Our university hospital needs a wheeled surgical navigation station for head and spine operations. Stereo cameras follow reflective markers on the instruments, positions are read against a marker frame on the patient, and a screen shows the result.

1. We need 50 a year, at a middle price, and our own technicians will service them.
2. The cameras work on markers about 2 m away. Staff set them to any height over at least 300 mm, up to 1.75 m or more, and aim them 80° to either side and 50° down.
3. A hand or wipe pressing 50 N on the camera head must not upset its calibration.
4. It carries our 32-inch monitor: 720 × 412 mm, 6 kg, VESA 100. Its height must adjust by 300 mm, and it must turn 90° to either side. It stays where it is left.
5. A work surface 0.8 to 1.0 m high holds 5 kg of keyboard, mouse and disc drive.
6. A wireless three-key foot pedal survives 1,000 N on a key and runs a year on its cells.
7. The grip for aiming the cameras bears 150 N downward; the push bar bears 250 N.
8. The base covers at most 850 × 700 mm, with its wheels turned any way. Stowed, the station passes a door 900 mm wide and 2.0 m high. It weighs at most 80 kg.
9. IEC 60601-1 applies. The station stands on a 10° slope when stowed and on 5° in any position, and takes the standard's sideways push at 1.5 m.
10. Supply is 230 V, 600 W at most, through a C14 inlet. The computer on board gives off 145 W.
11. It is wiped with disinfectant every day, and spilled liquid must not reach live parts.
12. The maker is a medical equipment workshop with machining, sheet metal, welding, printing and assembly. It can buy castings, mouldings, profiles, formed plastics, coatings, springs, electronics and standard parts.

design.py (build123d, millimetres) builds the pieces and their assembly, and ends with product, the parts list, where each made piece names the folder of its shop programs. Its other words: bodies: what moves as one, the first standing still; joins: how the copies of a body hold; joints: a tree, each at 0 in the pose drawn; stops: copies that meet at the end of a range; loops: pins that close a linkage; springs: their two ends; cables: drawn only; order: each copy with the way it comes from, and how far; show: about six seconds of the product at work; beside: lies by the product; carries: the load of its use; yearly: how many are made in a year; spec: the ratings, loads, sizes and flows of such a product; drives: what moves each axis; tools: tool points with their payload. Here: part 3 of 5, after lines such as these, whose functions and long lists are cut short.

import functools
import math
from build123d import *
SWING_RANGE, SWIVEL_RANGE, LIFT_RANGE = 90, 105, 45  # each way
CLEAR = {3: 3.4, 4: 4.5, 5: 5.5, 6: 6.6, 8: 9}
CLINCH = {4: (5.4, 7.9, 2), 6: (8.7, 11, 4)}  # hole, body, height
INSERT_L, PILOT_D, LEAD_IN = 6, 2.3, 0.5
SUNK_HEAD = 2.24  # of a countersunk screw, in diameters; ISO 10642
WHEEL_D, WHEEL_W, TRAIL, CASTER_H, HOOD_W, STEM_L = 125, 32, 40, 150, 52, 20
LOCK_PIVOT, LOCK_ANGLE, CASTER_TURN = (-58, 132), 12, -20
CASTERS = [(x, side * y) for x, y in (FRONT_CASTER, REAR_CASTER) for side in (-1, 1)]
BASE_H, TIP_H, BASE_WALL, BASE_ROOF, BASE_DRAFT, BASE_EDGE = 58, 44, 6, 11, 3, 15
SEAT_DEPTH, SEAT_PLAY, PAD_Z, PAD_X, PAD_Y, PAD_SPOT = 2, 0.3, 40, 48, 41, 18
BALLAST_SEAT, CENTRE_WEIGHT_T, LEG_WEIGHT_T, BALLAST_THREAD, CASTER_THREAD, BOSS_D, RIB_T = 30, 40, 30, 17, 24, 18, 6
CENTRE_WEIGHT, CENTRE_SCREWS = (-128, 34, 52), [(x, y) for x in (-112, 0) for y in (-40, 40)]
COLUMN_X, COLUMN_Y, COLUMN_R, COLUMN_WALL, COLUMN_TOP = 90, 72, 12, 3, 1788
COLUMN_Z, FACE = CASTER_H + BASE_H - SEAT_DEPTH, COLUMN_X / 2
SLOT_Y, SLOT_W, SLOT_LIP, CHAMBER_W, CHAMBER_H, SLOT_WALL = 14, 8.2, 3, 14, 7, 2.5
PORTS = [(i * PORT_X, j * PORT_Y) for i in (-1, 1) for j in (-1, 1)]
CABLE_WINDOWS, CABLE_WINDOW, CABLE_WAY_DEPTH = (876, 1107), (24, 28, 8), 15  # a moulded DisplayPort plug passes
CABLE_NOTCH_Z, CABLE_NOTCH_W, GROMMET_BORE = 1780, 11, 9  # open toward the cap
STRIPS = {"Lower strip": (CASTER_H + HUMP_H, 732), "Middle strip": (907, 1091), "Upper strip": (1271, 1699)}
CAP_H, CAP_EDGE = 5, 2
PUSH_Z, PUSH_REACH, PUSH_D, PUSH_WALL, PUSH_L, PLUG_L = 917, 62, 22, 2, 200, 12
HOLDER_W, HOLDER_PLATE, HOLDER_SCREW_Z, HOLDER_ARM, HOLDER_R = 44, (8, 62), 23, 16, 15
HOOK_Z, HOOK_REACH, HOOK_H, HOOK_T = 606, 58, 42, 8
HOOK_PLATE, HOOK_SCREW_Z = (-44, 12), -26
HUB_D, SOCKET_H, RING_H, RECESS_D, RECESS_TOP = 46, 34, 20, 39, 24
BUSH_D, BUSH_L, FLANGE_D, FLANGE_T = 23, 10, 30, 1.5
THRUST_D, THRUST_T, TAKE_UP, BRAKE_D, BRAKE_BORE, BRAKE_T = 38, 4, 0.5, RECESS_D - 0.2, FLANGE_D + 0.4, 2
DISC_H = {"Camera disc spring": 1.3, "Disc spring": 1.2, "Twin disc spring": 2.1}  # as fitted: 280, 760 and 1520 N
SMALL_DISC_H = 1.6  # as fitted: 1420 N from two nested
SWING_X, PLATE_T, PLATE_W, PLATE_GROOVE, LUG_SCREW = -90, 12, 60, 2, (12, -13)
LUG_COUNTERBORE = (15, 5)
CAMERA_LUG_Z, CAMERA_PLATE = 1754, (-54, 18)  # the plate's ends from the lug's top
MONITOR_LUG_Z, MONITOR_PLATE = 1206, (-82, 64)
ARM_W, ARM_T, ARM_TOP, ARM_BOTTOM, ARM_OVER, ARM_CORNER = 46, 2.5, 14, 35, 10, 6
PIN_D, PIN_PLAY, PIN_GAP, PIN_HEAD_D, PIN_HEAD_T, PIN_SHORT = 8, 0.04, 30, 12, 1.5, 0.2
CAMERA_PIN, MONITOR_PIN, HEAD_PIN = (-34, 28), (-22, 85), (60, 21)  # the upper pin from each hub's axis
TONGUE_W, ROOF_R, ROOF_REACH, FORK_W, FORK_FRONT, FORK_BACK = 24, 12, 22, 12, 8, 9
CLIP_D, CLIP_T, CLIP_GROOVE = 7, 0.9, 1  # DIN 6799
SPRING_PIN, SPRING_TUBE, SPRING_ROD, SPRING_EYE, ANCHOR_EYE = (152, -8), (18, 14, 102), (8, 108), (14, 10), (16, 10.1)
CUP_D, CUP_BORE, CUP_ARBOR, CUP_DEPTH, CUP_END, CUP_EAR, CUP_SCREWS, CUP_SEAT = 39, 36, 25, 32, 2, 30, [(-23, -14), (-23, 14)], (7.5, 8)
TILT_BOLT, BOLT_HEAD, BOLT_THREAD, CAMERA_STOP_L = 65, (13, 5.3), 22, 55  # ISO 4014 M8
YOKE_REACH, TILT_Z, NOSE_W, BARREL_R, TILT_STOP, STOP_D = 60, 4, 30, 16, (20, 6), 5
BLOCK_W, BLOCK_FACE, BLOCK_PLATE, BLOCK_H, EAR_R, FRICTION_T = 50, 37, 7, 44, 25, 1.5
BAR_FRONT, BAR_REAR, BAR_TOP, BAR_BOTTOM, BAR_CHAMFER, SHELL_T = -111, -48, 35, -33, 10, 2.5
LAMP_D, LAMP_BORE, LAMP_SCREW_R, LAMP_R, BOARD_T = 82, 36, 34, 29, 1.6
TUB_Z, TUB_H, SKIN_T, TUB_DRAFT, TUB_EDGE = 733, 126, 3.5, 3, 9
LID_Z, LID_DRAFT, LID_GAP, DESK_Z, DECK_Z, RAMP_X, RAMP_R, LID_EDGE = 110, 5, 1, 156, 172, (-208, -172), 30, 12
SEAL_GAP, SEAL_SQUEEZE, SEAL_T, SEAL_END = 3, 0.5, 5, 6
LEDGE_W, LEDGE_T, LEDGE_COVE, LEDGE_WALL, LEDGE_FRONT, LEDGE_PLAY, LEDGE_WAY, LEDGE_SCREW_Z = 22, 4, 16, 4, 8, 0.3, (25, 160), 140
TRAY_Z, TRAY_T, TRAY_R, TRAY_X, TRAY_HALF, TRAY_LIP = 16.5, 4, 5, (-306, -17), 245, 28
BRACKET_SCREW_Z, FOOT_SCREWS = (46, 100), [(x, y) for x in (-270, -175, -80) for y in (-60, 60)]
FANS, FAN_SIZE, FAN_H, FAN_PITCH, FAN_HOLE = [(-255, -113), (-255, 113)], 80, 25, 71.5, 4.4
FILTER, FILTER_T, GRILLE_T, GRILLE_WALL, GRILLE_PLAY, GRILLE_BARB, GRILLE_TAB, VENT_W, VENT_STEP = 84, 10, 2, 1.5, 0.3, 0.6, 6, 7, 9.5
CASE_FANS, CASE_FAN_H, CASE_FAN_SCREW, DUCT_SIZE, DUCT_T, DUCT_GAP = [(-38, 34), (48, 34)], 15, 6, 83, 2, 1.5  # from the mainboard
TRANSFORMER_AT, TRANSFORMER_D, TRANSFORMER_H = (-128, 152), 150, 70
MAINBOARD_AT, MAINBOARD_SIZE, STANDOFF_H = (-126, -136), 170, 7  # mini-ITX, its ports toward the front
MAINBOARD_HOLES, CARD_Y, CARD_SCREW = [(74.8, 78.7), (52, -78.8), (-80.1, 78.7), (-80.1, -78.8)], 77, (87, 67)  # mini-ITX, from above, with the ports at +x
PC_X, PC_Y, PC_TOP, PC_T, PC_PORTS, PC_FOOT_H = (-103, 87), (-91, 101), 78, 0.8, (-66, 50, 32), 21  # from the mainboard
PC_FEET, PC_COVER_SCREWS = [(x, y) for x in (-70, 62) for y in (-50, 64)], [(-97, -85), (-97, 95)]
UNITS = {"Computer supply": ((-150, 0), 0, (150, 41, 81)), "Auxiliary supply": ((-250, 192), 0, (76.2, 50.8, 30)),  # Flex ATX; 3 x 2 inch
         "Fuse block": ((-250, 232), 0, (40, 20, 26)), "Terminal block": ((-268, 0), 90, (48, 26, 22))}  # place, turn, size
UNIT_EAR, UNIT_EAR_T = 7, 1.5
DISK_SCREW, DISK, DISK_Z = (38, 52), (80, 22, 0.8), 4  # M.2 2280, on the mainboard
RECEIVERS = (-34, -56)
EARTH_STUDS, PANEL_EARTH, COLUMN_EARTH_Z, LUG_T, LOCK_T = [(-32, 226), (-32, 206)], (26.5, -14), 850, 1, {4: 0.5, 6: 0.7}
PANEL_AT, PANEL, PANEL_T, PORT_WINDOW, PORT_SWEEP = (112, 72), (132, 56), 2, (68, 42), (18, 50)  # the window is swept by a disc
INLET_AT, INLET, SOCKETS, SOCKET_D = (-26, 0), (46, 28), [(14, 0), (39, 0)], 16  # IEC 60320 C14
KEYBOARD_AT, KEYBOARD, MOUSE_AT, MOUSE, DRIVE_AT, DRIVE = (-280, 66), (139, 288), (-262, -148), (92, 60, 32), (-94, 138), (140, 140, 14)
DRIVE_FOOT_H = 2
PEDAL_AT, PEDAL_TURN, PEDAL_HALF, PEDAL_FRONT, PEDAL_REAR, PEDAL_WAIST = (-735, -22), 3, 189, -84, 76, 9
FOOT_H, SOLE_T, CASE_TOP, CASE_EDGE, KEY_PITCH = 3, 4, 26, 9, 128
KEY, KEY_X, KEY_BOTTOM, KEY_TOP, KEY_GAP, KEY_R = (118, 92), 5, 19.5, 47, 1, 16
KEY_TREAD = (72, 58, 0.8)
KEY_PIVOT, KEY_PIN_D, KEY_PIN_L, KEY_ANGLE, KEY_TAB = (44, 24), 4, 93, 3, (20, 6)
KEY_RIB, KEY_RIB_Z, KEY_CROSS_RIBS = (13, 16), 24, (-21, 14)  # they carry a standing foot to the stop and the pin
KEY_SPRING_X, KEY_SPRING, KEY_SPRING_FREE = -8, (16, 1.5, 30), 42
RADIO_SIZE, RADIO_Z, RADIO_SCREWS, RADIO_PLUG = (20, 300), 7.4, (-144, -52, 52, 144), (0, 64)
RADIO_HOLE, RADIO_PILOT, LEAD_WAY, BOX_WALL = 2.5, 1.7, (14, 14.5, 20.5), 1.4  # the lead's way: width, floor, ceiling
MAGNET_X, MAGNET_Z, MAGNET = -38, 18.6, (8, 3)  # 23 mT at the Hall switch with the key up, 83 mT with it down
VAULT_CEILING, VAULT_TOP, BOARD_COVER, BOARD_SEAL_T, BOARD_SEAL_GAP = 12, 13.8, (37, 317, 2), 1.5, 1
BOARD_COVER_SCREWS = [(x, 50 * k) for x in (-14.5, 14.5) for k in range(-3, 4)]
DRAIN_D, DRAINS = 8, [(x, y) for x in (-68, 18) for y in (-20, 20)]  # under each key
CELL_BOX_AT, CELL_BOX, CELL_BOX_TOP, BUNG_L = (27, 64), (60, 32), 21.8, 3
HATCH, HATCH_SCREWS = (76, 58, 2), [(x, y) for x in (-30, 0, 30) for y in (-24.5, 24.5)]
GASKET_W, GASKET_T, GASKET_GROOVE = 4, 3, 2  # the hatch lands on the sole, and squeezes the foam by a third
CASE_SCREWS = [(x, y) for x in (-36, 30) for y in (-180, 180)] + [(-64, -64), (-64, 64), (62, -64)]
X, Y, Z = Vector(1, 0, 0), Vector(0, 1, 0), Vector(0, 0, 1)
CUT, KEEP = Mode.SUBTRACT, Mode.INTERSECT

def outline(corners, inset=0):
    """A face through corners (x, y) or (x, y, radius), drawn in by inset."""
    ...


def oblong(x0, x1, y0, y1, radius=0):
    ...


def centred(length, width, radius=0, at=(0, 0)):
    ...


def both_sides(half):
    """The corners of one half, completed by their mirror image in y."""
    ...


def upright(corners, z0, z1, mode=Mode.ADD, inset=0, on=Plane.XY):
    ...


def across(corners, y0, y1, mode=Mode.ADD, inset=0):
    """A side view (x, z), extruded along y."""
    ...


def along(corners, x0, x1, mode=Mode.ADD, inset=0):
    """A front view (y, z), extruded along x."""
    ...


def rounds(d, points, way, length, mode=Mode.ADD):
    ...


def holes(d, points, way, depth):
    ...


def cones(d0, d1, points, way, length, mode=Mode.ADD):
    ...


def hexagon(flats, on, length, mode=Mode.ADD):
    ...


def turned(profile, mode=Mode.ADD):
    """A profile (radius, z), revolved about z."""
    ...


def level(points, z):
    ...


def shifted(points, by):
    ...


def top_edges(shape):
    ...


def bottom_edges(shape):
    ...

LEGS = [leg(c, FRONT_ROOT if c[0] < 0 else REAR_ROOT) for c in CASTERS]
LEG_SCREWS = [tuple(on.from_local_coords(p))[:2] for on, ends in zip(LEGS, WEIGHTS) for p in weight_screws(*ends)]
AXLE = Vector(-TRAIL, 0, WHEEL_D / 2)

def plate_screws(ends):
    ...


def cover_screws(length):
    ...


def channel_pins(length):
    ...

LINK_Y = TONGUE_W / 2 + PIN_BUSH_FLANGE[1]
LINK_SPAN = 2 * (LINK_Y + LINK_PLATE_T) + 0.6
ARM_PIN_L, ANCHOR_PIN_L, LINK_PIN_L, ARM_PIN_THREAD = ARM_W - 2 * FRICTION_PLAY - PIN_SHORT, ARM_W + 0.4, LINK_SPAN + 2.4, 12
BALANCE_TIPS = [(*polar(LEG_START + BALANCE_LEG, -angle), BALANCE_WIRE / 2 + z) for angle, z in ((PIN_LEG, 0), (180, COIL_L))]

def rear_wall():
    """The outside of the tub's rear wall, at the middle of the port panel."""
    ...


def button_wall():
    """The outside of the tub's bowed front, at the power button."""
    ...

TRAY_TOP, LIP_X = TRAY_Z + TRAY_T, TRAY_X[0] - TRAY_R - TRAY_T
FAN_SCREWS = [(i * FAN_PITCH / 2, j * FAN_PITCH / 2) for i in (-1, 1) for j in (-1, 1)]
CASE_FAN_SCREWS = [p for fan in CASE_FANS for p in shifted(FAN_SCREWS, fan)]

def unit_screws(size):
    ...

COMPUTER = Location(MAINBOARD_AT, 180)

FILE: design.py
def make_filter_grille():
    """A cup that carries the filter and ducts the air up to the fan. It clips into the tub from below, and comes out when 6 N squeeze its two tabs."""
    inner, outer, top, tongue = FILTER / 2, FILTER / 2 + GRILLE_WALL, TRAY_Z - 0.5, 7
    tip = outer + GRILLE_PLAY + GRILLE_BARB
    with BuildPart() as part:
        upright(centred(FILTER, FILTER, 3.2), -GRILLE_T, 0, inset=-5)
        upright(centred(FILTER, FILTER, 3.2), 0, top, inset=-GRILLE_WALL)
        upright(centred(FILTER, FILTER, 3.2), 0, top, CUT)
        for k in range(8):
            upright(centred(FILTER - 8, VENT_W, VENT_W / 2, (0, (k - 3.5) * VENT_STEP)), -GRILLE_T, 0, CUT)
        for side in (-1, 1):
            along(oblong(-tongue - 1, tongue + 1, -GRILLE_T, top - 3), *sorted((side * (inner - GRILLE_WALL), side * FILTER)), CUT)
            along(oblong(-tongue, tongue, -GRILLE_T - GRILLE_TAB, top), *sorted((side * inner, side * outer)))
            barb = [(outer, SKIN_T), (tip, SKIN_T), (tip, SKIN_T + 0.5), (outer, SKIN_T + 4)]
            across([(side * x, z) for x, z in barb], -tongue, tongue)
    return part.part


# ---------------------------------------------------------------- bought parts of the housing
def unit(name):
    """A closed unit with an ear at each end, so that it is screwed down from above"""
    length, width, high = size = UNITS[name][2]
    with BuildPart() as part:
        upright(centred(length, width, 2), 0, high)
        upright(centred(length + 2 * UNIT_EAR + 10, 16, 2), 0, UNIT_EAR_T)
        holes(CLEAR[4], level(unit_screws(size), 0), Z, UNIT_EAR_T)
    return part.part


def make_transformer():
    with BuildPart() as part:
        turned([(3.3, 0), (TRANSFORMER_D / 2, 0, 14), (TRANSFORMER_D / 2, TRANSFORMER_H, 14), (34, TRANSFORMER_H, 8), (22, TRANSFORMER_H - 12, 4), (3.3, TRANSFORMER_H - 12)])
    return part.part


def grid(columns, rows, at):
    return [(at[0] + 12 * (i - (columns - 1) / 2), at[1] + 12 * (j - (rows - 1) / 2)) for i in range(columns) for j in range(rows)]


def make_computer_case():
    """The steel box that shields the computer, with standoffs, port shield and a notch for the supply's loom"""
    (rear, front), floor, (right, left, high) = PC_X, -STANDOFF_H, PC_PORTS
    with BuildPart() as part:
        upright(oblong(*PC_X, *PC_Y), floor, PC_TOP)
        upright(oblong(*PC_X, *PC_Y), floor + PC_T, PC_TOP, CUT, PC_T)
        rounds(6, level(MAINBOARD_HOLES, floor), Z, STANDOFF_H)
        holes(3, level(MAINBOARD_HOLES, 0), -Z, 6)
        rounds(12, level(PC_FEET, floor), -Z, PC_FOOT_H)
        holes(CLEAR[4], level(PC_FEET, floor + PC_T), -Z, PC_FOOT_H + PC_T)
        for x, y in PC_COVER_SCREWS:
            upright(oblong(rear, x + 5, y - 6, y + 6), PC_TOP - 4, PC_TOP)
        holes(3, level(PC_COVER_SCREWS, PC_TOP), -Z, 4)
        for opening in (oblong(right, left, BOARD_T, high), oblong(CARD_Y + 1, CARD_Y + 13, 10, 58), oblong(-84, -54, PC_TOP - 24, PC_TOP + 6, 6)):
            along(opening, front - PC_T, front, CUT)
        holes(CLEAR[3], [(front, *CARD_SCREW)], -X, PC_T)
        holes(8, [(front, y, z) for y, z in grid(9, 2, (10, 52))], -X, PC_T)
        holes(FAN_SIZE - 4, [(rear, *fan) for fan in CASE_FANS], X, PC_T)
        holes(CASE_FAN_SCREW, [(rear, *p) for p in CASE_FAN_SCREWS], X, PC_T)
    return part.part


def make_computer_cover():
    with BuildPart() as part:
        upright(oblong(*PC_X, *PC_Y), PC_TOP - 6, PC_TOP + PC_T, inset=-PC_T - 0.2)
        upright(oblong(2 * PC_X[0], PC_X[1], *PC_Y), PC_TOP - 6, PC_TOP, CUT, -0.2)
        holes(CLEAR[3], level(PC_COVER_SCREWS, PC_TOP), Z, PC_T)
        holes(8, level(grid(10, 14, (16, 8)), PC_TOP), Z, PC_T)
    return part.part


def make_mainboard():
    half = MAINBOARD_SIZE / 2
    with BuildPart() as part:
        upright(centred(MAINBOARD_SIZE, MAINBOARD_SIZE), 0, BOARD_T)
        holes(CLEAR[3], level(MAINBOARD_HOLES, 0), Z, BOARD_T)
        upright(centred(90, 90, 8, (0, -8)), BOARD_T, 46)
        holes(80, [(0, -8, 46)], -Z, 14)
        rounds(34, [(0, -8, 32)], Z, 13)
        for x in (-66, -57):
            upright(centred(5, 120, 0, (x, -8)), BOARD_T, 33)
        upright(oblong(half - 26, half, *PC_PORTS[:2]), BOARD_T, PC_PORTS[2])
        upright(oblong(-half, -half + 10, -52, 0), BOARD_T, 15)
        upright(centred(90, 8, 0, (0, CARD_Y)), BOARD_T, 12)
        upright(centred(84, BOARD_T, 0, (0, CARD_Y)), 5, 12, CUT)
        for y in RECEIVERS:
            along(centred(12, 4.5, 0, (y, 22)), half - 9, half, CUT)
        (x, y), (length, width, thick) = DISK_SCREW, DISK
        upright(centred(8, width + 3, 0, (x - length, y)), BOARD_T, DISK_Z + 2)
        upright(oblong(x - length, x, y - width / 2, y + width / 2), DISK_Z, DISK_Z + thick, CUT)
        rounds(5, [(x, y, BOARD_T)], Z, DISK_Z - BOARD_T)
        holes(2, [(x, y, 0)], Z, DISK_Z)
    return part.part


def make_disk():
    """Its notch lies on the origin."""
    length, width, thick = DISK
    with BuildPart() as part:
        upright(oblong(-length, 0, -width / 2, width / 2), 0, thick)
        upright(oblong(12 - length, -6, 2 - width / 2, width / 2 - 2), thick, thick + 1.4)
        holes(2.4, [(0, 0, 0)], Z, thick)
    return part.part


def make_graphics_card():
    wall, (y, z) = PC_X[1] - PC_T, CARD_SCREW
    with BuildPart() as part:
        upright(centred(84, BOARD_T, 0, (0, CARD_Y)), 5, 13)
        upright(centred(2 * wall - 2, BOARD_T, 0, (0, CARD_Y)), 13, 74)
        upright(oblong(-70, 66, CARD_Y, CARD_Y + 13), 20, 72)
        along(oblong(CARD_Y - 2, CARD_Y + 16, 3, 74), wall - 1, wall)  # its bracket, screwed to the case's wall
        rounds(7, [(wall, y, z)], -X, 6)
        holes(3, [(wall, y, z)], -X, 6)
    return part.part


def make_receiver():
    with BuildPart() as part:
        along(centred(12, 4.5), -9, 0)
        along(centred(14, 6.5, 1), 0, 7)
    return part.part


def make_fan(high):
    with BuildPart() as part:
        upright(centred(FAN_SIZE, FAN_SIZE, 4), 0, high)
        holes(FAN_SIZE - 4, [(0, 0, 0)], Z, high)
        rounds(32, [(0, 0, 2)], Z, high - 4)
        for angle in (45, 135):
            upright(centred(FAN_SIZE, 4), 2, 5, on=Plane.XY.rotated((0, 0, angle)))
        for angle in range(0, 360, 72):
            upright(oblong(14, 35, -9, 9, 3), -0.6, 0.6, on=Plane(Pos(0, 0, high / 2 + 1.5) * Rot(0, 0, angle) * Rot(1.4 * high, 0, 0)))
        holes(FAN_HOLE, level(FAN_SCREWS, 0), Z, high)
    return part.part


def make_inlet():
    with BuildPart() as part:
        upright(centred(INLET[0] + 4, INLET[1] + 4, 2), 0, 2.5)
        upright(centred(*INLET, 1), -30, 0)
        for side in (-1, 1):  # the latches that snap behind the panel
            along([(side * y, z) for y, z in ((INLET[1] / 2 - 1, -PANEL_T), (INLET[1] / 2 + 0.5, -PANEL_T), (INLET[1] / 2, -PANEL_T - 5), (INLET[1] / 2 - 1, -PANEL_T - 5))], -14, -4)
        upright(centred(24, 17, 2, (-9, 0)), -15, 3, CUT)
        upright(centred(11, 18, 1, (14, 0)), 2.5, 6)
    return part.part


def make_cord_socket():
    with BuildPart() as part:
        upright(centred(24, 17, 2), -15, 3)
        upright(centred(26, 20, 4), 3, 26)
        cones(15, 10, [(0, 0, 26)], Z, 10)
    return part.part


PLUG_FLAT = 13


def make_mains_plug():
    with BuildPart() as part:
        turned([(0, 0), (5, 0), (7, -12), (18, -22, 3), (18, -52), (0, -52)])
        upright(centred(2 * PLUG_FLAT, 40), -52, 0, KEEP)
        rounds(4.8, [(0, -9.5, -52), (0, 9.5, -52)], -Z, 19)
    return part.part


def panel_fitting(d, head, length):
    """A round button or socket that is held in a wall by its nut."""
    with BuildPart() as part:
        turned([(0, 1), (d / 2 - 3, 1), (d / 2 - 2, 2.5), (head / 2 - 1, 2.5), (head / 2, 0), (d / 2, 0), (d / 2, -length), (0, -length)])
    return part.part


def keyboard_top(x):
    return 9 + 7 * (x / KEYBOARD[0] + 0.5)


def make_keyboard():
    deep, wide = KEYBOARD
    with BuildPart() as part:
        upright(centred(deep, wide, 12), 6, 20)
        across([(-deep, keyboard_top(-deep)), (deep, keyboard_top(deep)), (deep, 30), (-deep, 30)], -wide, wide, CUT)
        keys = [(x, (k - 7) * 18.2, 15.5) for x in (-31, -12, 7, 26, 45) for k in range(15)] + [(-50, k * 18.2, 15.5) for k in (-7, -6, -5, -4, -3, 4, 5, 6, 7)] + [(-50, 9, 106)]
        add([Solid.make_box(15.5, w, 6, Plane((x - 7.75, y - w / 2, keyboard_top(x) - 2))) for x, y, w in keys])
    return part.part


def make_keyboard_base():
    with BuildPart() as part:
        upright(centred(*KEYBOARD, 12), 0, 6)
        fillet(bottom_edges(part), 3)
    return part.part


def mouse_plan():
    return centred(MOUSE[0], MOUSE[1], MOUSE[1] / 2 - 2)


def make_mouse():
    with BuildPart() as part:
        loft([Pos(0, 0, z) * outline(centred(MOUSE[0] * f, MOUSE[1] * f, (MOUSE[1] / 2 - 2) * f)) for z, f in ((11, 1), (19, 0.92), (27, 0.68), (MOUSE[2], 0.3))])
        rounds(18, [(20, -3, 23)], Y, 6)
    return part.part


def make_mouse_base():
    with BuildPart() as part:
        upright(mouse_plan(), 0, 11)
        fillet(bottom_edges(part), 4)
    return part.part


def make_optical_drive():
    with BuildPart() as part:
        upright(centred(DRIVE[0], DRIVE[1], 6), DRIVE_FOOT_H, DRIVE[2])
        fillet(top_edges(part), 2)
        rounds(10, level(centred(DRIVE[0] - 24, DRIVE[1] - 24), 0), Z, DRIVE_FOOT_H)
        along(centred(DRIVE[1] - 16, 1, 0, (0, 9)), -DRIVE[0] / 2, 1 - DRIVE[0] / 2, CUT)
    return part.part


# ---------------------------------------------------------------- pedal
KEY_YS = (KEY_PITCH, 0, -KEY_PITCH)
SOLE_TOP = FOOT_H + SOLE_T


def pedal_plan():
    """Three lobes in front, one before each key."""
    waist, front = KEY_PITCH / 2, PEDAL_FRONT
    return both_sides([(front, waist - 32, 40), (front + PEDAL_WAIST, waist, 60), (front, waist + 32, 40), (front, PEDAL_HALF, 24), (PEDAL_REAR, PEDAL_HALF, 24)])


def key_plan(y=0):
    return centred(*KEY, KEY_R, (KEY_X, y))


def make_pedal_case():
    ceiling = CASE_TOP - SHELL_T
    with BuildPart() as part:
        upright(pedal_plan(), SOLE_TOP, CASE_TOP)
        fillet(top_edges(part), CASE_EDGE)
        with BuildPart(mode=CUT) as room:
            upright(pedal_plan(), SOLE_TOP, ceiling, inset=SHELL_T)
            fillet(top_edges(room), CASE_EDGE - SHELL_T)
        rounds(7.5, level(CASE_SCREWS, SOLE_TOP), Z, CASE_TOP - SOLE_TOP - 4.5)
        rounds(6, level(CASE_SCREWS, ceiling - 3), Z, 3.2)
        holes(PILOT_D, level(CASE_SCREWS, SOLE_TOP), Z, 12)
        for y in KEY_YS:
            upright(key_plan(y), SOLE_TOP, CASE_TOP + 1, CUT, -KEY_GAP)
    return part.part


def key_turned(x, z):
    """Where a point of a key lies when the key is trodden down."""
    point = Pos(KEY_PIVOT[0], 0, KEY_PIVOT[1]) * Rot(0, -KEY_ANGLE, 0) * Pos(x - KEY_PIVOT[0], 0, z - KEY_PIVOT[1])
    return point.position.X, point.position.Z

VAULT_MOUTH, HATCH_LAND = FOOT_H + BOARD_COVER[2] + BOARD_SEAL_GAP, FOOT_H + HATCH[2]


def make_pedal_sole():
    """Board and cells each lie in a vault that is closed toward the keys and sealed from below; what runs in round the keys drains through the floor."""
    posts, (way_w, way_floor, way_top) = KEY[1] / 2 - SHELL_T - 0.5, LEAD_WAY
    box, hatch, vault, board_top = centred(*CELL_BOX, 0, CELL_BOX_AT), centred(*HATCH[:2], 4, CELL_BOX_AT), (MAGNET_X, 0), RADIO_Z + BOARD_T
    dome, duct = centred(RADIO_SIZE[0], way_w, 0, (MAGNET_X, RADIO_PLUG[1])), oblong(MAGNET_X, CELL_BOX_AT[0], RADIO_PLUG[1] - way_w / 2, RADIO_PLUG[1] + way_w / 2)
    with BuildPart() as part:
        upright(pedal_plan(), FOOT_H, SOLE_TOP)
        fillet(bottom_edges(part), 1.5)
        for y in KEY_YS:
            for a, b in ((-posts, 7 - posts), (0.6 - KEY_RIB[0], KEY_RIB[0] - 0.6), (posts - 7, posts)):
                across([(KEY_PIVOT[0] - 9, SOLE_TOP), (KEY_PIVOT[0] - 5, KEY_PIVOT[1] + 6, 4), (KEY_PIVOT[0] + 5, KEY_PIVOT[1] + 6, 4), (KEY_PIVOT[0] + 5, SOLE_TOP)], y + a, y + b)
            holes(KEY_PIN_D + 0.3, [(KEY_PIVOT[0], y - posts, KEY_PIVOT[1])], Y, 2 * posts)
            cones(KEY_SPRING[0] - 4, KEY_SPRING[0] - 6, [(KEY_SPRING_X, y, SOLE_TOP)], Z, 8)
            toe = KEY_X - KEY[0] / 2
            stop = [key_turned(toe - 1, KEY_BOTTOM), key_turned(toe + 5, KEY_BOTTOM)]
            across(stop + [(stop[1][0], SOLE_TOP), (stop[0][0], SOLE_TOP)], y - 25, y + 25)
            holes(DRAIN_D, level(shifted(DRAINS, (0, y)), FOOT_H), Z, SOLE_T)
        upright(centred(*BOARD_COVER[:2], 4, vault), SOLE_TOP, VAULT_TOP, inset=-2)
        for room in (dome, duct):
            upright(room, SOLE_TOP, way_top + BOX_WALL, inset=-BOX_WALL)
        upright(box, SOLE_TOP, CELL_BOX_TOP + BOX_WALL, inset=-BOX_WALL)
        upright(hatch, SOLE_TOP, HATCH_LAND + INSERT_L + 3, inset=-2)
        upright(box, 0, CELL_BOX_TOP, CUT)
        upright(hatch, 0, HATCH_LAND, CUT, -0.3)
        upright(centred(*CELL_BOX, 1, CELL_BOX_AT), 0, HATCH_LAND + GASKET_GROOVE, CUT, -GASKET_W - 0.3)
        holes(4, level(shifted(HATCH_SCREWS, CELL_BOX_AT), HATCH_LAND), Z, INSERT_L + 1.5)
        upright(centred(*BOARD_COVER[:2], 4, vault), 0, VAULT_MOUTH, CUT, -0.3)
        upright(centred(*RADIO_SIZE, 0, vault), 0, VAULT_CEILING, CUT, -0.5)
        upright(dome, 0, way_top, CUT)
        upright(duct, way_floor, way_top, CUT)
        rounds(6.4, [(MAGNET_X, y, board_top) for y in RADIO_SCREWS], Z, 6.5)
        holes(RADIO_PILOT, [(MAGNET_X, y, board_top) for y in RADIO_SCREWS], Z, 5.5)
        holes(PILOT_D, level(shifted(BOARD_COVER_SCREWS, vault), VAULT_MOUTH), Z, 7)
        holes(CLEAR[3], level(CASE_SCREWS, FOOT_H), Z, SOLE_T)
        holes(6.5, level(CASE_SCREWS, FOOT_H), Z, 1.5)
    return part.part


def key_body(inset):
    with BuildPart() as part:
        rows = ((KEY_BOTTOM - inset, 0, 0), (CASE_TOP + 6, 0, 0), (KEY_TOP - inset, 13, 5))
        loft([Pos(0, 0, z) * outline(centred(KEY[0] - 2 * dx, KEY[1] - 2 * dy, KEY_R - dy, (KEY_X, 0)), inset) for z, dx, dy in rows], ruled=True)
        fillet(top_edges(part), 8 - inset)
    return part.part


def make_key():
    toe, ceiling = KEY_X - KEY[0] / 2, KEY_TOP - SHELL_T
    with BuildPart() as part:
        add(key_body(0))
        with BuildPart(mode=CUT):
            add(key_body(SHELL_T))
            rib = [(toe, KEY_BOTTOM), (toe + 6, KEY_BOTTOM), (toe + 10, KEY_RIB_Z), (KEY_PIVOT[0] - 14, KEY_RIB_Z), (KEY_PIVOT[0] - 7, KEY_BOTTOM), (toe + KEY[0], KEY_BOTTOM), (toe + KEY[0], KEY_TOP), (toe, KEY_TOP)]
            for side in (-1, 1):
                across(rib, *sorted(side * y for y in KEY_RIB), CUT)
            for x in KEY_CROSS_RIBS:
                upright(centred(SHELL_T, KEY[1], 0, (x, 0)), KEY_RIB_Z + 4, KEY_TOP, CUT)
        upright(centred(*KEY_TREAD[:2], 6, (KEY_X, 0)), KEY_TOP, KEY_TOP + KEY_TREAD[2])
        across(oblong(toe - KEY_TAB[1], toe + 1, CASE_TOP - SHELL_T - 4, CASE_TOP - SHELL_T), -KEY_TAB[0] / 2, KEY_TAB[0] / 2)
        holes(KEY_PIN_D + 0.4, [(KEY_PIVOT[0], -KEY[1], KEY_PIVOT[1])], Y, 2 * KEY[1])
        rounds(KEY_SPRING[0] + 4, [(KEY_SPRING_X, 0, ceiling + 1)], -Z, ceiling + 1 - SOLE_TOP - KEY_SPRING[2])
        cones(KEY_SPRING[0] - 4, KEY_SPRING[0] - 6, [(KEY_SPRING_X, 0, SOLE_TOP + KEY_SPRING[2])], -Z, 6)
        with BuildPart():
            rounds(MAGNET[0] + 4, [(MAGNET_X, 0, MAGNET_Z)], Z, KEY_TOP - MAGNET_Z)
            add(key_body(1), mode=KEEP)
        holes(MAGNET[0] + 0.2, [(MAGNET_X, 0, MAGNET_Z)], Z, MAGNET[1])
    return part.part


def make_key_pin():
    with BuildPart() as part:
        Cylinder(KEY_PIN_D / 2, KEY_PIN_L)
    return part.part


def make_key_spring():
    outer, wire, length = KEY_SPRING
    return ring(outer, outer - 2 * wire, length)


def make_hatch():
    with BuildPart() as part:
        upright(centred(*HATCH[:2], 4), 0, HATCH[2])
        holes(CLEAR[3], level(HATCH_SCREWS, 0), Z, HATCH[2])
    return part.part


def make_hatch_gasket():
    with BuildPart() as part:
        upright(centred(*CELL_BOX, 1), 0, GASKET_T, inset=-GASKET_W)
        upright(centred(*CELL_BOX, 1), 0, GASKET_T, CUT)
    return part.part


def make_lead_bung():
    """Bedded in sealant round the cells' lead, it keeps what gets in while the hatch is off from the board."""
    wide, floor, top = LEAD_WAY
    with BuildPart() as part:
        upright(centred(wide, top - floor), 0, BUNG_L)
        holes(2.2, [(0, 0, 0)], Z, BUNG_L)
    return part.part


def cover_plate(thick):
    with BuildPart() as part:
        upright(centred(*BOARD_COVER[:2], 4), 0, thick)
        holes(CLEAR[3], level(BOARD_COVER_SCREWS, 0), Z, thick)
    return part.part


def make_board_cover():
    return cover_plate(BOARD_COVER[2])


def make_board_gasket():
    with BuildPart() as part:
        add(cover_plate(BOARD_SEAL_T))
        upright(centred(*RADIO_SIZE, 1), 0, BOARD_SEAL_T, CUT, 1)
    return part.part


def make_radio_board():
    with BuildPart() as part:
        upright(centred(*RADIO_SIZE), 0, BOARD_T)
        holes(RADIO_HOLE, [(0, y, 0) for y in RADIO_SCREWS], Z, BOARD_T)
    return part.part


def make_cell_holder():
    with BuildPart() as part:
        upright(centred(CELL_BOX[0] - 3, CELL_BOX[1] - 0.4), -14, 0)
        for y in (-7.5, 7.5):
            upright(centred(50.3, 14.7, 0, (0, y)), -14, -1.2, CUT)
    return part.part


# ---------------------------------------------------------------- standard parts
def ring(outer, bore, high):
    with BuildPart() as part:
        with BuildSketch():
            Circle(outer / 2)
            Circle(bore / 2, mode=CUT)
        extrude(amount=high)
    return part.part


def screw(standard, d, length):
    head, high, key = {"ISO7380": {3: (5.7, 1.65, 2), 4: (7.6, 2.2, 2.5), 5: (9.5, 2.75, 3), 6: (10.5, 3.3, 4), 8: (14, 4.4, 5)},
                       "ISO4762": {2: (3.8, 2, 1.5), 3: (5.5, 3, 2.5), 4: (7, 4, 3), 5: (8.5, 5, 4), 6: (10, 6, 5), 8: (13, 8, 6)}, "TAPPING": {2.2: (4.2, 1.8, 1.5), 2.9: (5.5, 2.4, 2), 5.5: (10.4, 4.5, 4)}}[standard][d]
    crown = [(head / 2, high * 0.9), (head * 0.45, high)] if standard == "ISO4762" else [(head / 2, high * 0.15), (head * 0.45, high * 0.45), (key * 0.65, high)]
    tip = [(0.3, -length), (d / 2, 0.8 * d - length)] if standard == "TAPPING" else [(d / 2 - 0.4, -length), (d / 2, 0.4 - length)]
    with BuildPart() as part:
        turned([(0, -length), *tip, (d / 2, 0), (head / 2, 0), *crown, (0, high)])
        with BuildSketch(Plane.XY.offset(high)):
            RegularPolygon(key / 2, 6, major_radius=False)
        extrude(amount=-high * 0.55, mode=CUT)
    return part.part


def countersunk_screw(d, length):
    """ISO 10642."""
    with BuildPart() as part:
        turned([(0, -length), (d / 2 - 0.4, -length), (d / 2, 0.4 - length), (d / 2, d / 2 - SUNK_HEAD * d / 2), (SUNK_HEAD * d / 2, 0), (0, 0)])
        hexagon(2.5, Plane.XY, -1.5, CUT)
    return part.part


def make_hex_bolt():
    with BuildPart() as part:
        turned([(0, -TILT_BOLT), (3.4, -TILT_BOLT), (4, 0.6 - TILT_BOLT), (4, 0), (0, 0)])
        hexagon(BOLT_HEAD[0], Plane.XY, BOLT_HEAD[1])
    return part.part


def nut(d, flats, high, collar=0):
    with BuildPart() as part:
        with BuildSketch():
            RegularPolygon(flats / 2, 6, major_radius=False)
        extrude(amount=high)
        if collar:
            cones(flats - 0.8, flats - 2.6, [(0, 0, high)], Z, collar)
        holes(d, [(0, 0, 0)], Z, high + collar)
    return part.part


def dowel(d, length):
    with BuildPart() as part:
        rounds(d, [(0, 0, 0)], Z, length)
        chamfer(part.edges().filter_by(GeomType.CIRCLE), d / 10)
    return part.part


def clinch_nut(d):
    shank, body, high = CLINCH[d]
    with BuildPart() as part:
        turned([(d / 2, -0.9), (shank / 2, -0.9), (shank / 2, 0), (body / 2, 0), (body / 2, high), (d / 2, high)])
    return part.part


def make_slot_nut():
    """Bears on z = 0, behind the lips of an 8 mm slot; its x runs along the slot. A sprung ball on the slot's floor keeps it where it is left."""
    with BuildPart() as part:
        along([(-6.5, 0), (-6.5, -5.5, 2), (6.5, -5.5, 2), (6.5, 0), (3.8, 0), (3.8, 2), (-3.8, 2), (-3.8, 0)], -7.5, 7.5)
        holes(6, [(0, 0, 2)], -Z, 8)
        with Locations((5.3, 0, 2 - CHAMBER_H)):
            Sphere(2)
    return part.part


def make_clip():
    with BuildPart() as part:
        add(ring(14, CLIP_D, CLIP_T))
        upright([(0, -2.9), (8, -3.6), (8, 3.6), (0, 2.9)], 0, CLIP_T, CUT)
    return part.part


def make_grommet():
    """It drops into the notch at the column's head, and the cap keeps it there."""
    deep, neck = SLOT_LIP + CHAMBER_H + SLOT_WALL, CABLE_NOTCH_W / 2
    with BuildPart() as part:
        turned([(GROMMET_BORE / 2, 1.5), (8, 1.5, 0.7), (8, 0), (neck, 0), (neck, -deep), (8, -deep), (8, -deep - 1.5, 0.7), (GROMMET_BORE / 2, -deep - 1.5)])
    return part.part


def make_window_grommet():
    """It is slit, and goes round the cables after their plugs have passed"""
    with BuildPart() as part:
        along(centred(*CABLE_WINDOW), -1.5, 0, inset=-2)
        along(centred(*CABLE_WINDOW), 0, SLOT_LIP + CHAMBER_H + SLOT_WALL)
        along(centred(*CABLE_WINDOW), -1.5, CABLE_WAY_DEPTH, CUT, 3)
    return part.part


def insert(d):
    with BuildPart() as part:
        turned(oblong(d / 2, d / 2 + 0.5, -INSERT_L, 0))
    return part.part


def make_cell():
    with BuildPart() as part:
        turned([(0, 0), (7.15, 0), (7.15, 49.1), (2.55, 49.1), (2.55, 50.3), (0, 50.3)])
    return part.part


def make_foot():
    with BuildPart() as part:
        cones(20, 16.8, [(0, 0, 0)], -Z, FOOT_H)
    return part.part


def make_set_screw():
    with BuildPart() as part:
        turned([(0, 0), (2, 0), (2, -3.5), (1.5, -4), (0, -4)])
    return part.part


# ---------------------------------------------------------------- where each copy sits, in the order of assembly
places, bodies, joins, joints, loops, stops, springs, order = {}, {"frame": []}, [], [], [], [], [], []
FLIP = Rot(180, 0, 0)
WORLD = Pos()


def point(frame, *at):
    return [round(v, 3) for v in (frame * Pos(*at)).position]


def way(frame, direction):
    return [round(v, 6) for v in (frame * Pos(Vector(direction).normalized())).position - frame.position]


def facing(frame, points, axis):
    """Places in a frame whose z lies along axis."""
    return [frame * Location(Plane(p, z_dir=axis)) for p in points]


def place(piece, body, *spots):
    """Adds copies of a piece to a body, and gives their names."""
    known = places.setdefault(piece, [])
    names = [f"{piece}-{len(known) + k + 1}" for k in range(len(spots))]
    known += spots
    bodies.setdefault(body, []).extend(names)
    return names


def put(steps, names, come=None, travel=30, **more):
    steps.append({"put": names, **({"from": list(come), "travel": travel} if come else {}), **more})
    return names[0]


def fit(steps, piece, body, spots, come=None, travel=30, join=None):
    """Puts copies in; come is the way in of each, in its own frame."""
    spots = spots if isinstance(spots, list) else [spots]
    names, ways = place(piece, body, *spots), [come and way(spot, come) for spot in spots]
    for direction in [w for k, w in enumerate(ways) if w not in ways[:k]]:
        put(steps, [n for n, w in zip(names, ways) if w == direction], direction, travel)
    joins.extend([name, *join] for name in names if join)
    return names[0]


def screws(steps, size, body, frame, points, axis):
    return fit(steps, size, body, facing(frame, points, axis), Z, float(size.split("x")[1]) + 2)


def bring(steps, name, group, come, travel, **more):
    """Builds a group aside, then puts it in."""
    steps.append({"group": name, "steps": group})
    put(steps, ["@" + name], come, travel, **more)


def hinge(name, on, moves, frame, axis, travel=None, pose=0, **more):
    joints.append({"name": name, "type": "hinge", "on": on, "moves": moves, "at": point(frame, 0, 0, 0), "axis": way(frame, axis), **({"range": [end - pose for end in travel]} if travel else {}), **more})


def stop(joint, low, high=None):
    """The copies that meet at the two ends of the joint's range."""
    ends = next(j for j in joints if j["name"] == joint)["range"]
    stops.extend({"joint": joint, "at": end, "between": list(pair)} for end, pair in zip(ends, (low, high or low)))


def slot_nuts(frame, points, axis):
    """Slot nuts slide down the column's slots from the top, and their sprung balls hold them at their heights."""
    spots = [frame * Location(Plane(Vector(p) - axis * SLOT_LIP, x_dir=Z, z_dir=axis)) for p in points]
    for spot in sorted(spots, key=lambda s: s.position.Z):
        put(order, place("Slot nut", "frame", spot), Z, COLUMN_TOP + 20 - spot.position.Z)


def bush_socket(steps, body, owner, frame):
    """Presses two bushes into the lower half of an upright joint, and bonds in its brake ring."""
    recess = frame * Pos(0, 0, -RECESS_TOP) * FLIP
    fit(steps, "Bush", body, frame, Z, 14, (owner, "press"))
    fit(steps, "Bush", body, recess, Z, 48, (owner, "press"))
    return owner, fit(steps, "Brake ring", body, recess, Z, 38, (owner, "glue"))


def close_joint(steps, name, on, moves, socket_frame, angle, travel, owner, socket_parts, discs, lever=None, after=None):
    """Draws disc springs and a thrust washer onto the brake ring, which gives the joint its friction. Its screw has a locking patch."""
    lower_half, brake = socket_parts
    under = socket_frame * Rot(0, 0, angle) * Pos(0, 0, -RECESS_TOP - BRAKE_T) * FLIP
    washer = fit(steps, "Thrust washer", moves, under, Z, 40)
    fit(steps, discs, moves, under * Pos(0, 0, THRUST_T), Z, 40)
    head = under * Pos(0, 0, THRUST_T + DISC_H[discs])
    fit(steps, "Button screw M8x20" if lever is None else "Clamp lever", moves, head * Rot(0, 0, lever or 0), Z, 56)
    hinge(name, on, moves, socket_frame, Z, (-travel, travel), angle, holds_by=[washer, brake], **({"after": after} if after else {}))
    stop(name, (lower_half, owner))


def wall_bracket(plate, lug_z, ends):
    steps, wall, lug_frame = [], Pos(-FACE, 0, lug_z), Pos(SWING_X, 0, lug_z)
    lug = fit(steps, "Lug", "frame", lug_frame)
    parts = bush_socket(steps, "frame", lug, lug_frame)
    fit(steps, plate, "frame", wall, X, 10)
    screws(steps, "Button screw M8x20", "frame", wall, [(-LUG_COUNTERBORE[1], side * LUG_SCREW[0], LUG_SCREW[1]) for side in (-1, 1)], X)
    bring(order, plate.lower(), steps, -X, 30)
    screws(order, "Button screw M6x20", "frame", wall, [(-PLATE_T, y, z) for y, z in plate_screws(ends)], -X)
    return lug_frame, parts


def lifting_arm(who, root, pin, length, lift, after=None):
    """A parallelogram between the root hub and the head hub; gives its steps, its frames and the head hub's socket."""
    steps, name = [], who.lower()
    root_body, arm_body, hub_body = f"{name} root", f"{name} arm", f"{name} hub"
    upper = root * Pos(pin[0], 0, pin[1])
    arm = upper * Rot(0, lift, 0)
    far = arm * Pos(-length, 0, 0) * Rot(0, -lift, 0)
    hub, lower, far_lower = far * Pos(-HEAD_PIN[0], 0, -HEAD_PIN[1]), upper * Pos(0, 0, -PIN_GAP), far * Pos(0, 0, -PIN_GAP)

    def friction_bushes(steps, body, owner, frame):
        return [fit(steps, "Friction bush", body, facing(frame, [Y * (side * TONGUE_W / 2)], Y * side), Z, 12, (owner, "press")) for side in (-1, 1)]

    def link_pin(body, frame):
        seat = frame * Location(Plane(Y * (LINK_SPAN / 2), x_dir=Z, z_dir=Y))
        pin_name = fit(steps, "Link pin", body, seat, Z, LINK_PIN_L + 2)
        fit(steps, "Clip", body, seat * Pos(0, 0, -LINK_SPAN - CLIP_T - 0.05), -X, 12)
        return pin_name

    root_hub = fit(steps, f"{who} root", root_body, root)
    fit(steps, "Spigot", root_body, root, -Z, 20, (root_hub, "press"))
    bushes = friction_bushes(steps, root_body, root_hub, upper)
    anchor = arm * Pos(-SPRING_PIN[0], 0, SPRING_PIN[1])
    reach = (lower.inverse() * anchor).position
    slope = math.degrees(math.atan2(reach.Z, -reach.X))
    rod = lower * Rot(0, slope, 0)
    group, eye = [], rod * Pos(-reach.length, 0, 0)
    tube = put(group, place(f"{who} spring tube", f"{name} spring tube", eye) + place(f"{who} spring rod", f"{name} spring rod", rod))
    fit(group, "Spring spacer", f"{name} spring tube", [facing(eye, [Y * (side * SPRING_EYE[1] / 2)], Y * side)[0] for side in (-1, 1)], Z, 8, (tube, "press"))
    bring(steps, f"{name} spring", group, way(root, -X), 60)
    for side, label in ((-1, "right"), (1, "left")):
        body, group, link = f"{name} {label} link", [], lower * Rot(0, lift, 0) * Pos(0, side * LINK_Y, 0) * Rot(-90 * side, 0, 0)
        plate = fit(group, f"{who} link plate", body, link)
        fit(group, "Pin bush", body, [link * Pos(x, 0, 0) * FLIP for x in (0, -length)], Z, 8, (plate, "press"))
        bring(steps, body, group, way(root, Y * side), 25)
        hinge(body, root_body, body, lower, Y)
        loops.append({"between": [body, hub_body], "at": point(far_lower, 0, 0, 0), "axis": way(root, Y)})
    link_pin(root_body, lower)
    group = []
    head_hub = fit(group, "Head hub", hub_body, hub)
    socket_parts = bush_socket(group, hub_body, head_hub, hub)
    friction_bushes(group, hub_body, head_hub, far)
    bring(steps, hub_body, group, way(arm, -X), 60)
    link_pin(hub_body, far_lower)
    channel_name = fit(steps, f"{who} channel", arm_body, arm, Z, 70)
    pivots = channel_pins(length)[:2]
    fit(steps, "Arm pin", arm_body, facing(arm, [(x, -ARM_W / 2, z) for x, z in pivots], -Y), Z, ARM_W + 2)
    fit(steps, "Small disc spring", arm_body, facing(arm, [(x, ARM_W / 2, z) for x, z in pivots], Y), Z, 5)
    screws(steps, "Button screw M5x10", arm_body, arm, [(x, ARM_W / 2 + SMALL_DISC_H, z) for x, z in pivots], Y)  # they set the friction, and have locking patches
    # With the arm on its upper stop the gas spring is fully out, and its pin goes in without force
    fit(steps, "Anchor pin", arm_body, facing(anchor, [Y * (-ARM_W / 2)], -Y), Z, ARM_W + 2)
    screws(steps, "Button screw M5x10", arm_body, anchor, [Y * (ANCHOR_PIN_L - ARM_W / 2)], Y)
    fit(steps, f"{who} arm cover", arm_body, arm, -Z, 20)
    for side in (-1, 1):
        screws(steps, "Button screw M3x5", arm_body, arm, [(x, side * ARM_W / 2, z) for x, z in cover_screws(length)], Y * side)
    # The gas spring carries the load; the friction named here holds only what it leaves
    hinge(f"{name} lift", root_body, arm_body, upper, Y, (-LIFT_RANGE, LIFT_RANGE), lift, holds_by=[bushes[0], channel_name], **({"after": after} if after else {}))
    stop(f"{name} lift", (channel_name, root_hub), (channel_name, head_hub))
    hinge(f"{name} level", arm_body, hub_body, far, Y)
    hinge(f"{name} spring eye", root_body, f"{name} spring rod", lower, Y)
    joints.append({"name": f"{name} spring stroke", "type": "slide", "on": f"{name} spring rod", "moves": f"{name} spring tube", "at": point(rod, 0, 0, 0), "axis": way(rod, -X)})
    loops.append({"between": [f"{name} spring tube", arm_body], "at": point(anchor, 0, 0, 0), "axis": way(root, Y)})
    return steps, root_hub, arm, hub, socket_parts


def swivel_yoke(name, hub, angle, stop_pin):
    steps, body, frame = [], f"{name} yoke", hub * Pos(0, 0, FLANGE_T) * Rot(0, 0, angle)
    yoke = fit(steps, "Yoke", body, frame)
    fit(steps, "Spigot", body, frame, -Z, 20, (yoke, "press"))
    axis = frame * Pos(-YOKE_REACH, 0, TILT_Z)
    pin = fit(steps, stop_pin, body, facing(axis, [(TILT_STOP[0], -BLOCK_W / 2, TILT_STOP[1])], Y), Z, BLOCK_W, (yoke, "glue"))  # with retaining compound
    washers = fit(steps, "Friction washer", body, [facing(axis, [Y * (side * NOSE_W / 2)], Y * side)[0] for side in (-1, 1)], Z, 12, (yoke, "glue"))
    bring(order, body, steps, Z, 30)
    return yoke, axis, pin, washers


def close_tilt(name, axis, angle, travel, block, pin, washer, bolt, discs, high, nut_name, after=None):
    """A bolt draws the fork onto the yoke's friction washers."""
    frame = axis * Rot(0, angle, 0)
    fit(order, bolt, name, frame * CHEEK_FACE, Z, TILT_BOLT + 2)
    fit(order, discs, name, facing(frame, [Y * (-BLOCK_W / 2)], -Y), Z, 18)
    fit(order, nut_name, name, frame * Location(Plane(Y * (-BLOCK_W / 2 - high), x_dir=Z, z_dir=-Y)), Z, 18)
    hinge(f"{name} tilt", f"{name} yoke", name, axis, Y, travel, angle, holds_by=[washer, block], **({"after": after} if after else {}))
    stop(f"{name} tilt", (pin, block))


def balance_head(head):
    """With its leg hooked under the stop pin, the spring is wound half a turn by its cup, which is then pushed home and screwed down."""
    steps, seat = [], head * CHEEK_FACE
    fit(steps, "Spring cup", "camera", seat)
    spring = fit(steps, "Balance spring", "camera", seat, -Z, CUP_DEPTH + 2)
    bring(order, "balance", steps, way(seat, Z), 12)
    fit(order, "Cap screw M4x16", "camera", facing(seat, level(CUP_SCREWS, CUP_SEAT[1]), Z), Z, CUP_DEPTH + 12)
    springs.append({"copy": spring, "from": ["camera yoke", point(seat, *BALANCE_TIPS[0])], "to": ["camera", point(seat, *BALANCE_TIPS[1])]})


CHEEK_FACE = Location(Plane(Y * (BLOCK_W / 2), x_dir=X, z_dir=Y))
COLUMN_EARTH = (-FACE, SLOT_Y, COLUMN_EARTH_Z)


def build_stand():
    base = Pos(0, 0, CASTER_H)
    fit(order, "Base", "frame", base)
    column = fit(order, "Column", "frame", Pos(0, 0, COLUMN_Z), Z, 100)
    screws(order, "Cap screw M8x40", "frame", base, level(PORTS, PAD_Z), -Z)
    centre, legs = (base * Pos(0, 0, BALLAST_SEAT - thick) for thick in (CENTRE_WEIGHT_T, LEG_WEIGHT_T))
    fit(order, "Centre weight", "frame", centre, -Z, 35)
    screws(order, "Button screw M6x55", "frame", centre, level(CENTRE_SCREWS, 0), -Z)
    for on, caster in zip(LEGS, CASTERS):
        fit(order, "Front weight" if caster[0] < 0 else "Rear weight", "frame", legs * Location(on), -Z, 35)
    screws(order, "Button screw M6x45", "frame", legs, level(LEG_SCREWS, 0), -Z)
    for k, caster in enumerate(CASTERS, 1):
        frame, swivel, wheel, lock = Pos(*caster) * Rot(0, 0, CASTER_TURN), f"caster {k}", f"wheel {k}", f"lock {k}"
        stem, hood = place("Caster stem", "frame", frame), place("Caster hood", swivel, frame)
        trim = [name for side in (-1, 1) for piece, at in (("Caster cap", AXLE), ("Caster rivet", Vector(-30, 0, 121))) for name in place(piece, swivel, *facing(frame, [at + Y * (side * HOOD_W / 2)], Y * side))]
        rolling = place("Caster wheel", wheel, frame * Pos(AXLE)) + place("Caster tyre", wheel, frame * Pos(AXLE))
        lever = place("Caster lever", lock, frame)
        put(order, stem + hood + trim + rolling + lever, -Z, STEM_L + 4)
        hinge(swivel, "frame", swivel, frame * Pos(0, 0, CASTER_H), Z)
        hinge(wheel, swivel, wheel, frame * Pos(AXLE), Y)
        hinge(lock, swivel, lock, frame * Pos(LOCK_PIVOT[0], 0, LOCK_PIVOT[1]), -Y, (0, LOCK_ANGLE), holds_by=lever + hood)
    slot_nuts(WORLD, [(-FACE, side * SLOT_Y, TUB_Z + z) for z in BRACKET_SCREW_Z for side in (-1, 1)], -X)
    slot_nuts(WORLD, [COLUMN_EARTH], -X)
    for side in (-1, 1):
        slot_nuts(WORLD, [(0, side * COLUMN_Y / 2, TUB_Z + LEDGE_SCREW_Z)], Y * side)
    fit(order, "Column seal", "frame", Pos(0, 0, TUB_Z + DECK_Z - SEAL_T), Z, COLUMN_TOP - TUB_Z, (column, "glue"))  # bedded in sealant
    slot_nuts(WORLD, [(-FACE, y, lug_z + z) for lug_z, ends in ((MONITOR_LUG_Z, MONITOR_PLATE), (CAMERA_LUG_Z, CAMERA_PLATE)) for y, z in plate_screws(ends)], -X)
    hook_screws, push_screws = [(side * SLOT_Y, HOOK_Z + HOOK_SCREW_Z) for side in (-1, 1)], [(i * SLOT_Y, PUSH_Z + j * HOLDER_SCREW_Z) for i in (-1, 1) for j in (-1, 1)]
    slot_nuts(WORLD, [(FACE, y, z) for y, z in hook_screws + push_screws], X)
    fit(order, "Window grommet", "frame", [Pos(-FACE, 0, z) for z in CABLE_WINDOWS], -X, 15, (column, "press"))  # their rubber grips the openings
    fit(order, "Grommet", "frame", Location(Plane((-FACE, 0, CABLE_NOTCH_Z), x_dir=Z, z_dir=-X)), X, 20)
    for piece, (z, _) in STRIPS.items():
        fit(order, piece, "frame", Pos(-FACE, 0, z), -X, 7, (column, "snap"))
    fit(order, "Column cap", "frame", Pos(0, 0, COLUMN_TOP), Z, 10)
    screws(order, "Button screw M8x16", "frame", WORLD, level(PORTS[::3], COLUMN_TOP + CAP_H), Z)
    fit(order, "Cord hook", "frame", Pos(FACE, 0, HOOK_Z), X, 10)
    screws(order, "Button screw M6x16", "frame", WORLD, [(FACE + HOOK_T, y, z) for y, z in hook_screws], X)
    fit(order, "Push holder", "frame", Pos(FACE, 0, PUSH_Z), X, 10)
    screws(order, "Button screw M6x16", "frame", WORLD, [(FACE + HOLDER_PLATE[0], y, z) for y, z in push_screws], X)
    bar = Pos(FACE + PUSH_REACH, 0, PUSH_Z)
    tube = fit(order, "Push bar", "frame", facing(bar, [(0, 0, 0)], -Y), Z, PUSH_L)
    fit(order, "Set screw M4x4", "frame", facing(bar, [(PUSH_D / 2 + 4, 0, 0)], X), Z, 8)
    fit(order, "Bar plug", "frame", [facing(bar, [Y * (side * PUSH_L / 2)], Y * side)[0] for side in (-1, 1)], Z, PLUG_L + 2, (tube, "press"))


HOUSING = Pos(0, 0, TUB_Z)
TRAY = HOUSING * Pos(0, 0, TRAY_TOP)
MAINBOARD = TRAY * COMPUTER * Pos(0, 0, PC_FOOT_H + STANDOFF_H)
PORT_PANEL = HOUSING * Location(rear_wall())
BUTTON = HOUSING * Location(button_wall())
MAINS_PLUG = Location(Plane((26, 54, CASTER_H + BASE_H + PLUG_FLAT), x_dir=Z, z_dir=X))  # it lies on the base, beside the column


def earth_point(steps, seat, lugs):
    """Ring terminals on a stud, under a serrated washer and a nut."""
    for k in range(lugs):
        fit(steps, "Earth lug", "frame", seat * Pos(0, 0, k * LUG_T), Z, 15)
    fit(steps, "Lock washer M4", "frame", seat * Pos(0, 0, lugs * LUG_T), Z, 15)
    fit(steps, "Nut M4", "frame", seat * Pos(0, 0, lugs * LUG_T + LOCK_T[4]), Z, 15)


def build_computer():
    steps = []
    fit(steps, "Computer case", "frame", MAINBOARD)
    fit(steps, "Case fan", "frame", [MAINBOARD * Location(Plane((PC_X[0] + PC_T, *fan), x_dir=Y, z_dir=X)) for fan in CASE_FANS], Y, 90)
    fit(steps, "Air duct", "frame", HOUSING, X, 10)
    screws(steps, "Tapping screw 5.5x13", "frame", MAINBOARD, [(PC_X[0] - DUCT_T, *p) for p in CASE_FAN_SCREWS], -X)
    bring(order, "computer case", steps, Z, 110)
    screws(order, "Button screw M4x30", "frame", MAINBOARD, level(PC_FEET, PC_T - STANDOFF_H), Z)
    mainboard = fit(order, "Mainboard", "frame", MAINBOARD, Z, 90)
    screws(order, "Button screw M3x6", "frame", MAINBOARD, level(MAINBOARD_HOLES, BOARD_T), Z)
    put(order, place("Disk", "frame", MAINBOARD * Pos(*DISK_SCREW, DISK_Z)), path=[[-6, 0, 0], [0, 0, 80]])
    screws(order, "Cap screw M2x4", "frame", MAINBOARD, [(*DISK_SCREW, DISK_Z + DISK[2])], Z)
    fit(order, "Graphics card", "frame", MAINBOARD, Z, 80)
    screws(order, "Button screw M3x6", "frame", MAINBOARD, [(PC_X[1], *CARD_SCREW)], X)
    fit(order, "Computer cover", "frame", MAINBOARD, Z, 10)
    screws(order, "Button screw M3x6", "frame", MAINBOARD, level(PC_COVER_SCREWS, PC_TOP + PC_T), Z)
    fit(order, "Radio receiver", "frame", [MAINBOARD * Pos(MAINBOARD_SIZE / 2, y, 22) for y in RECEIVERS], X, 13, (mainboard, "press"))  # plugs, gripped by their contacts
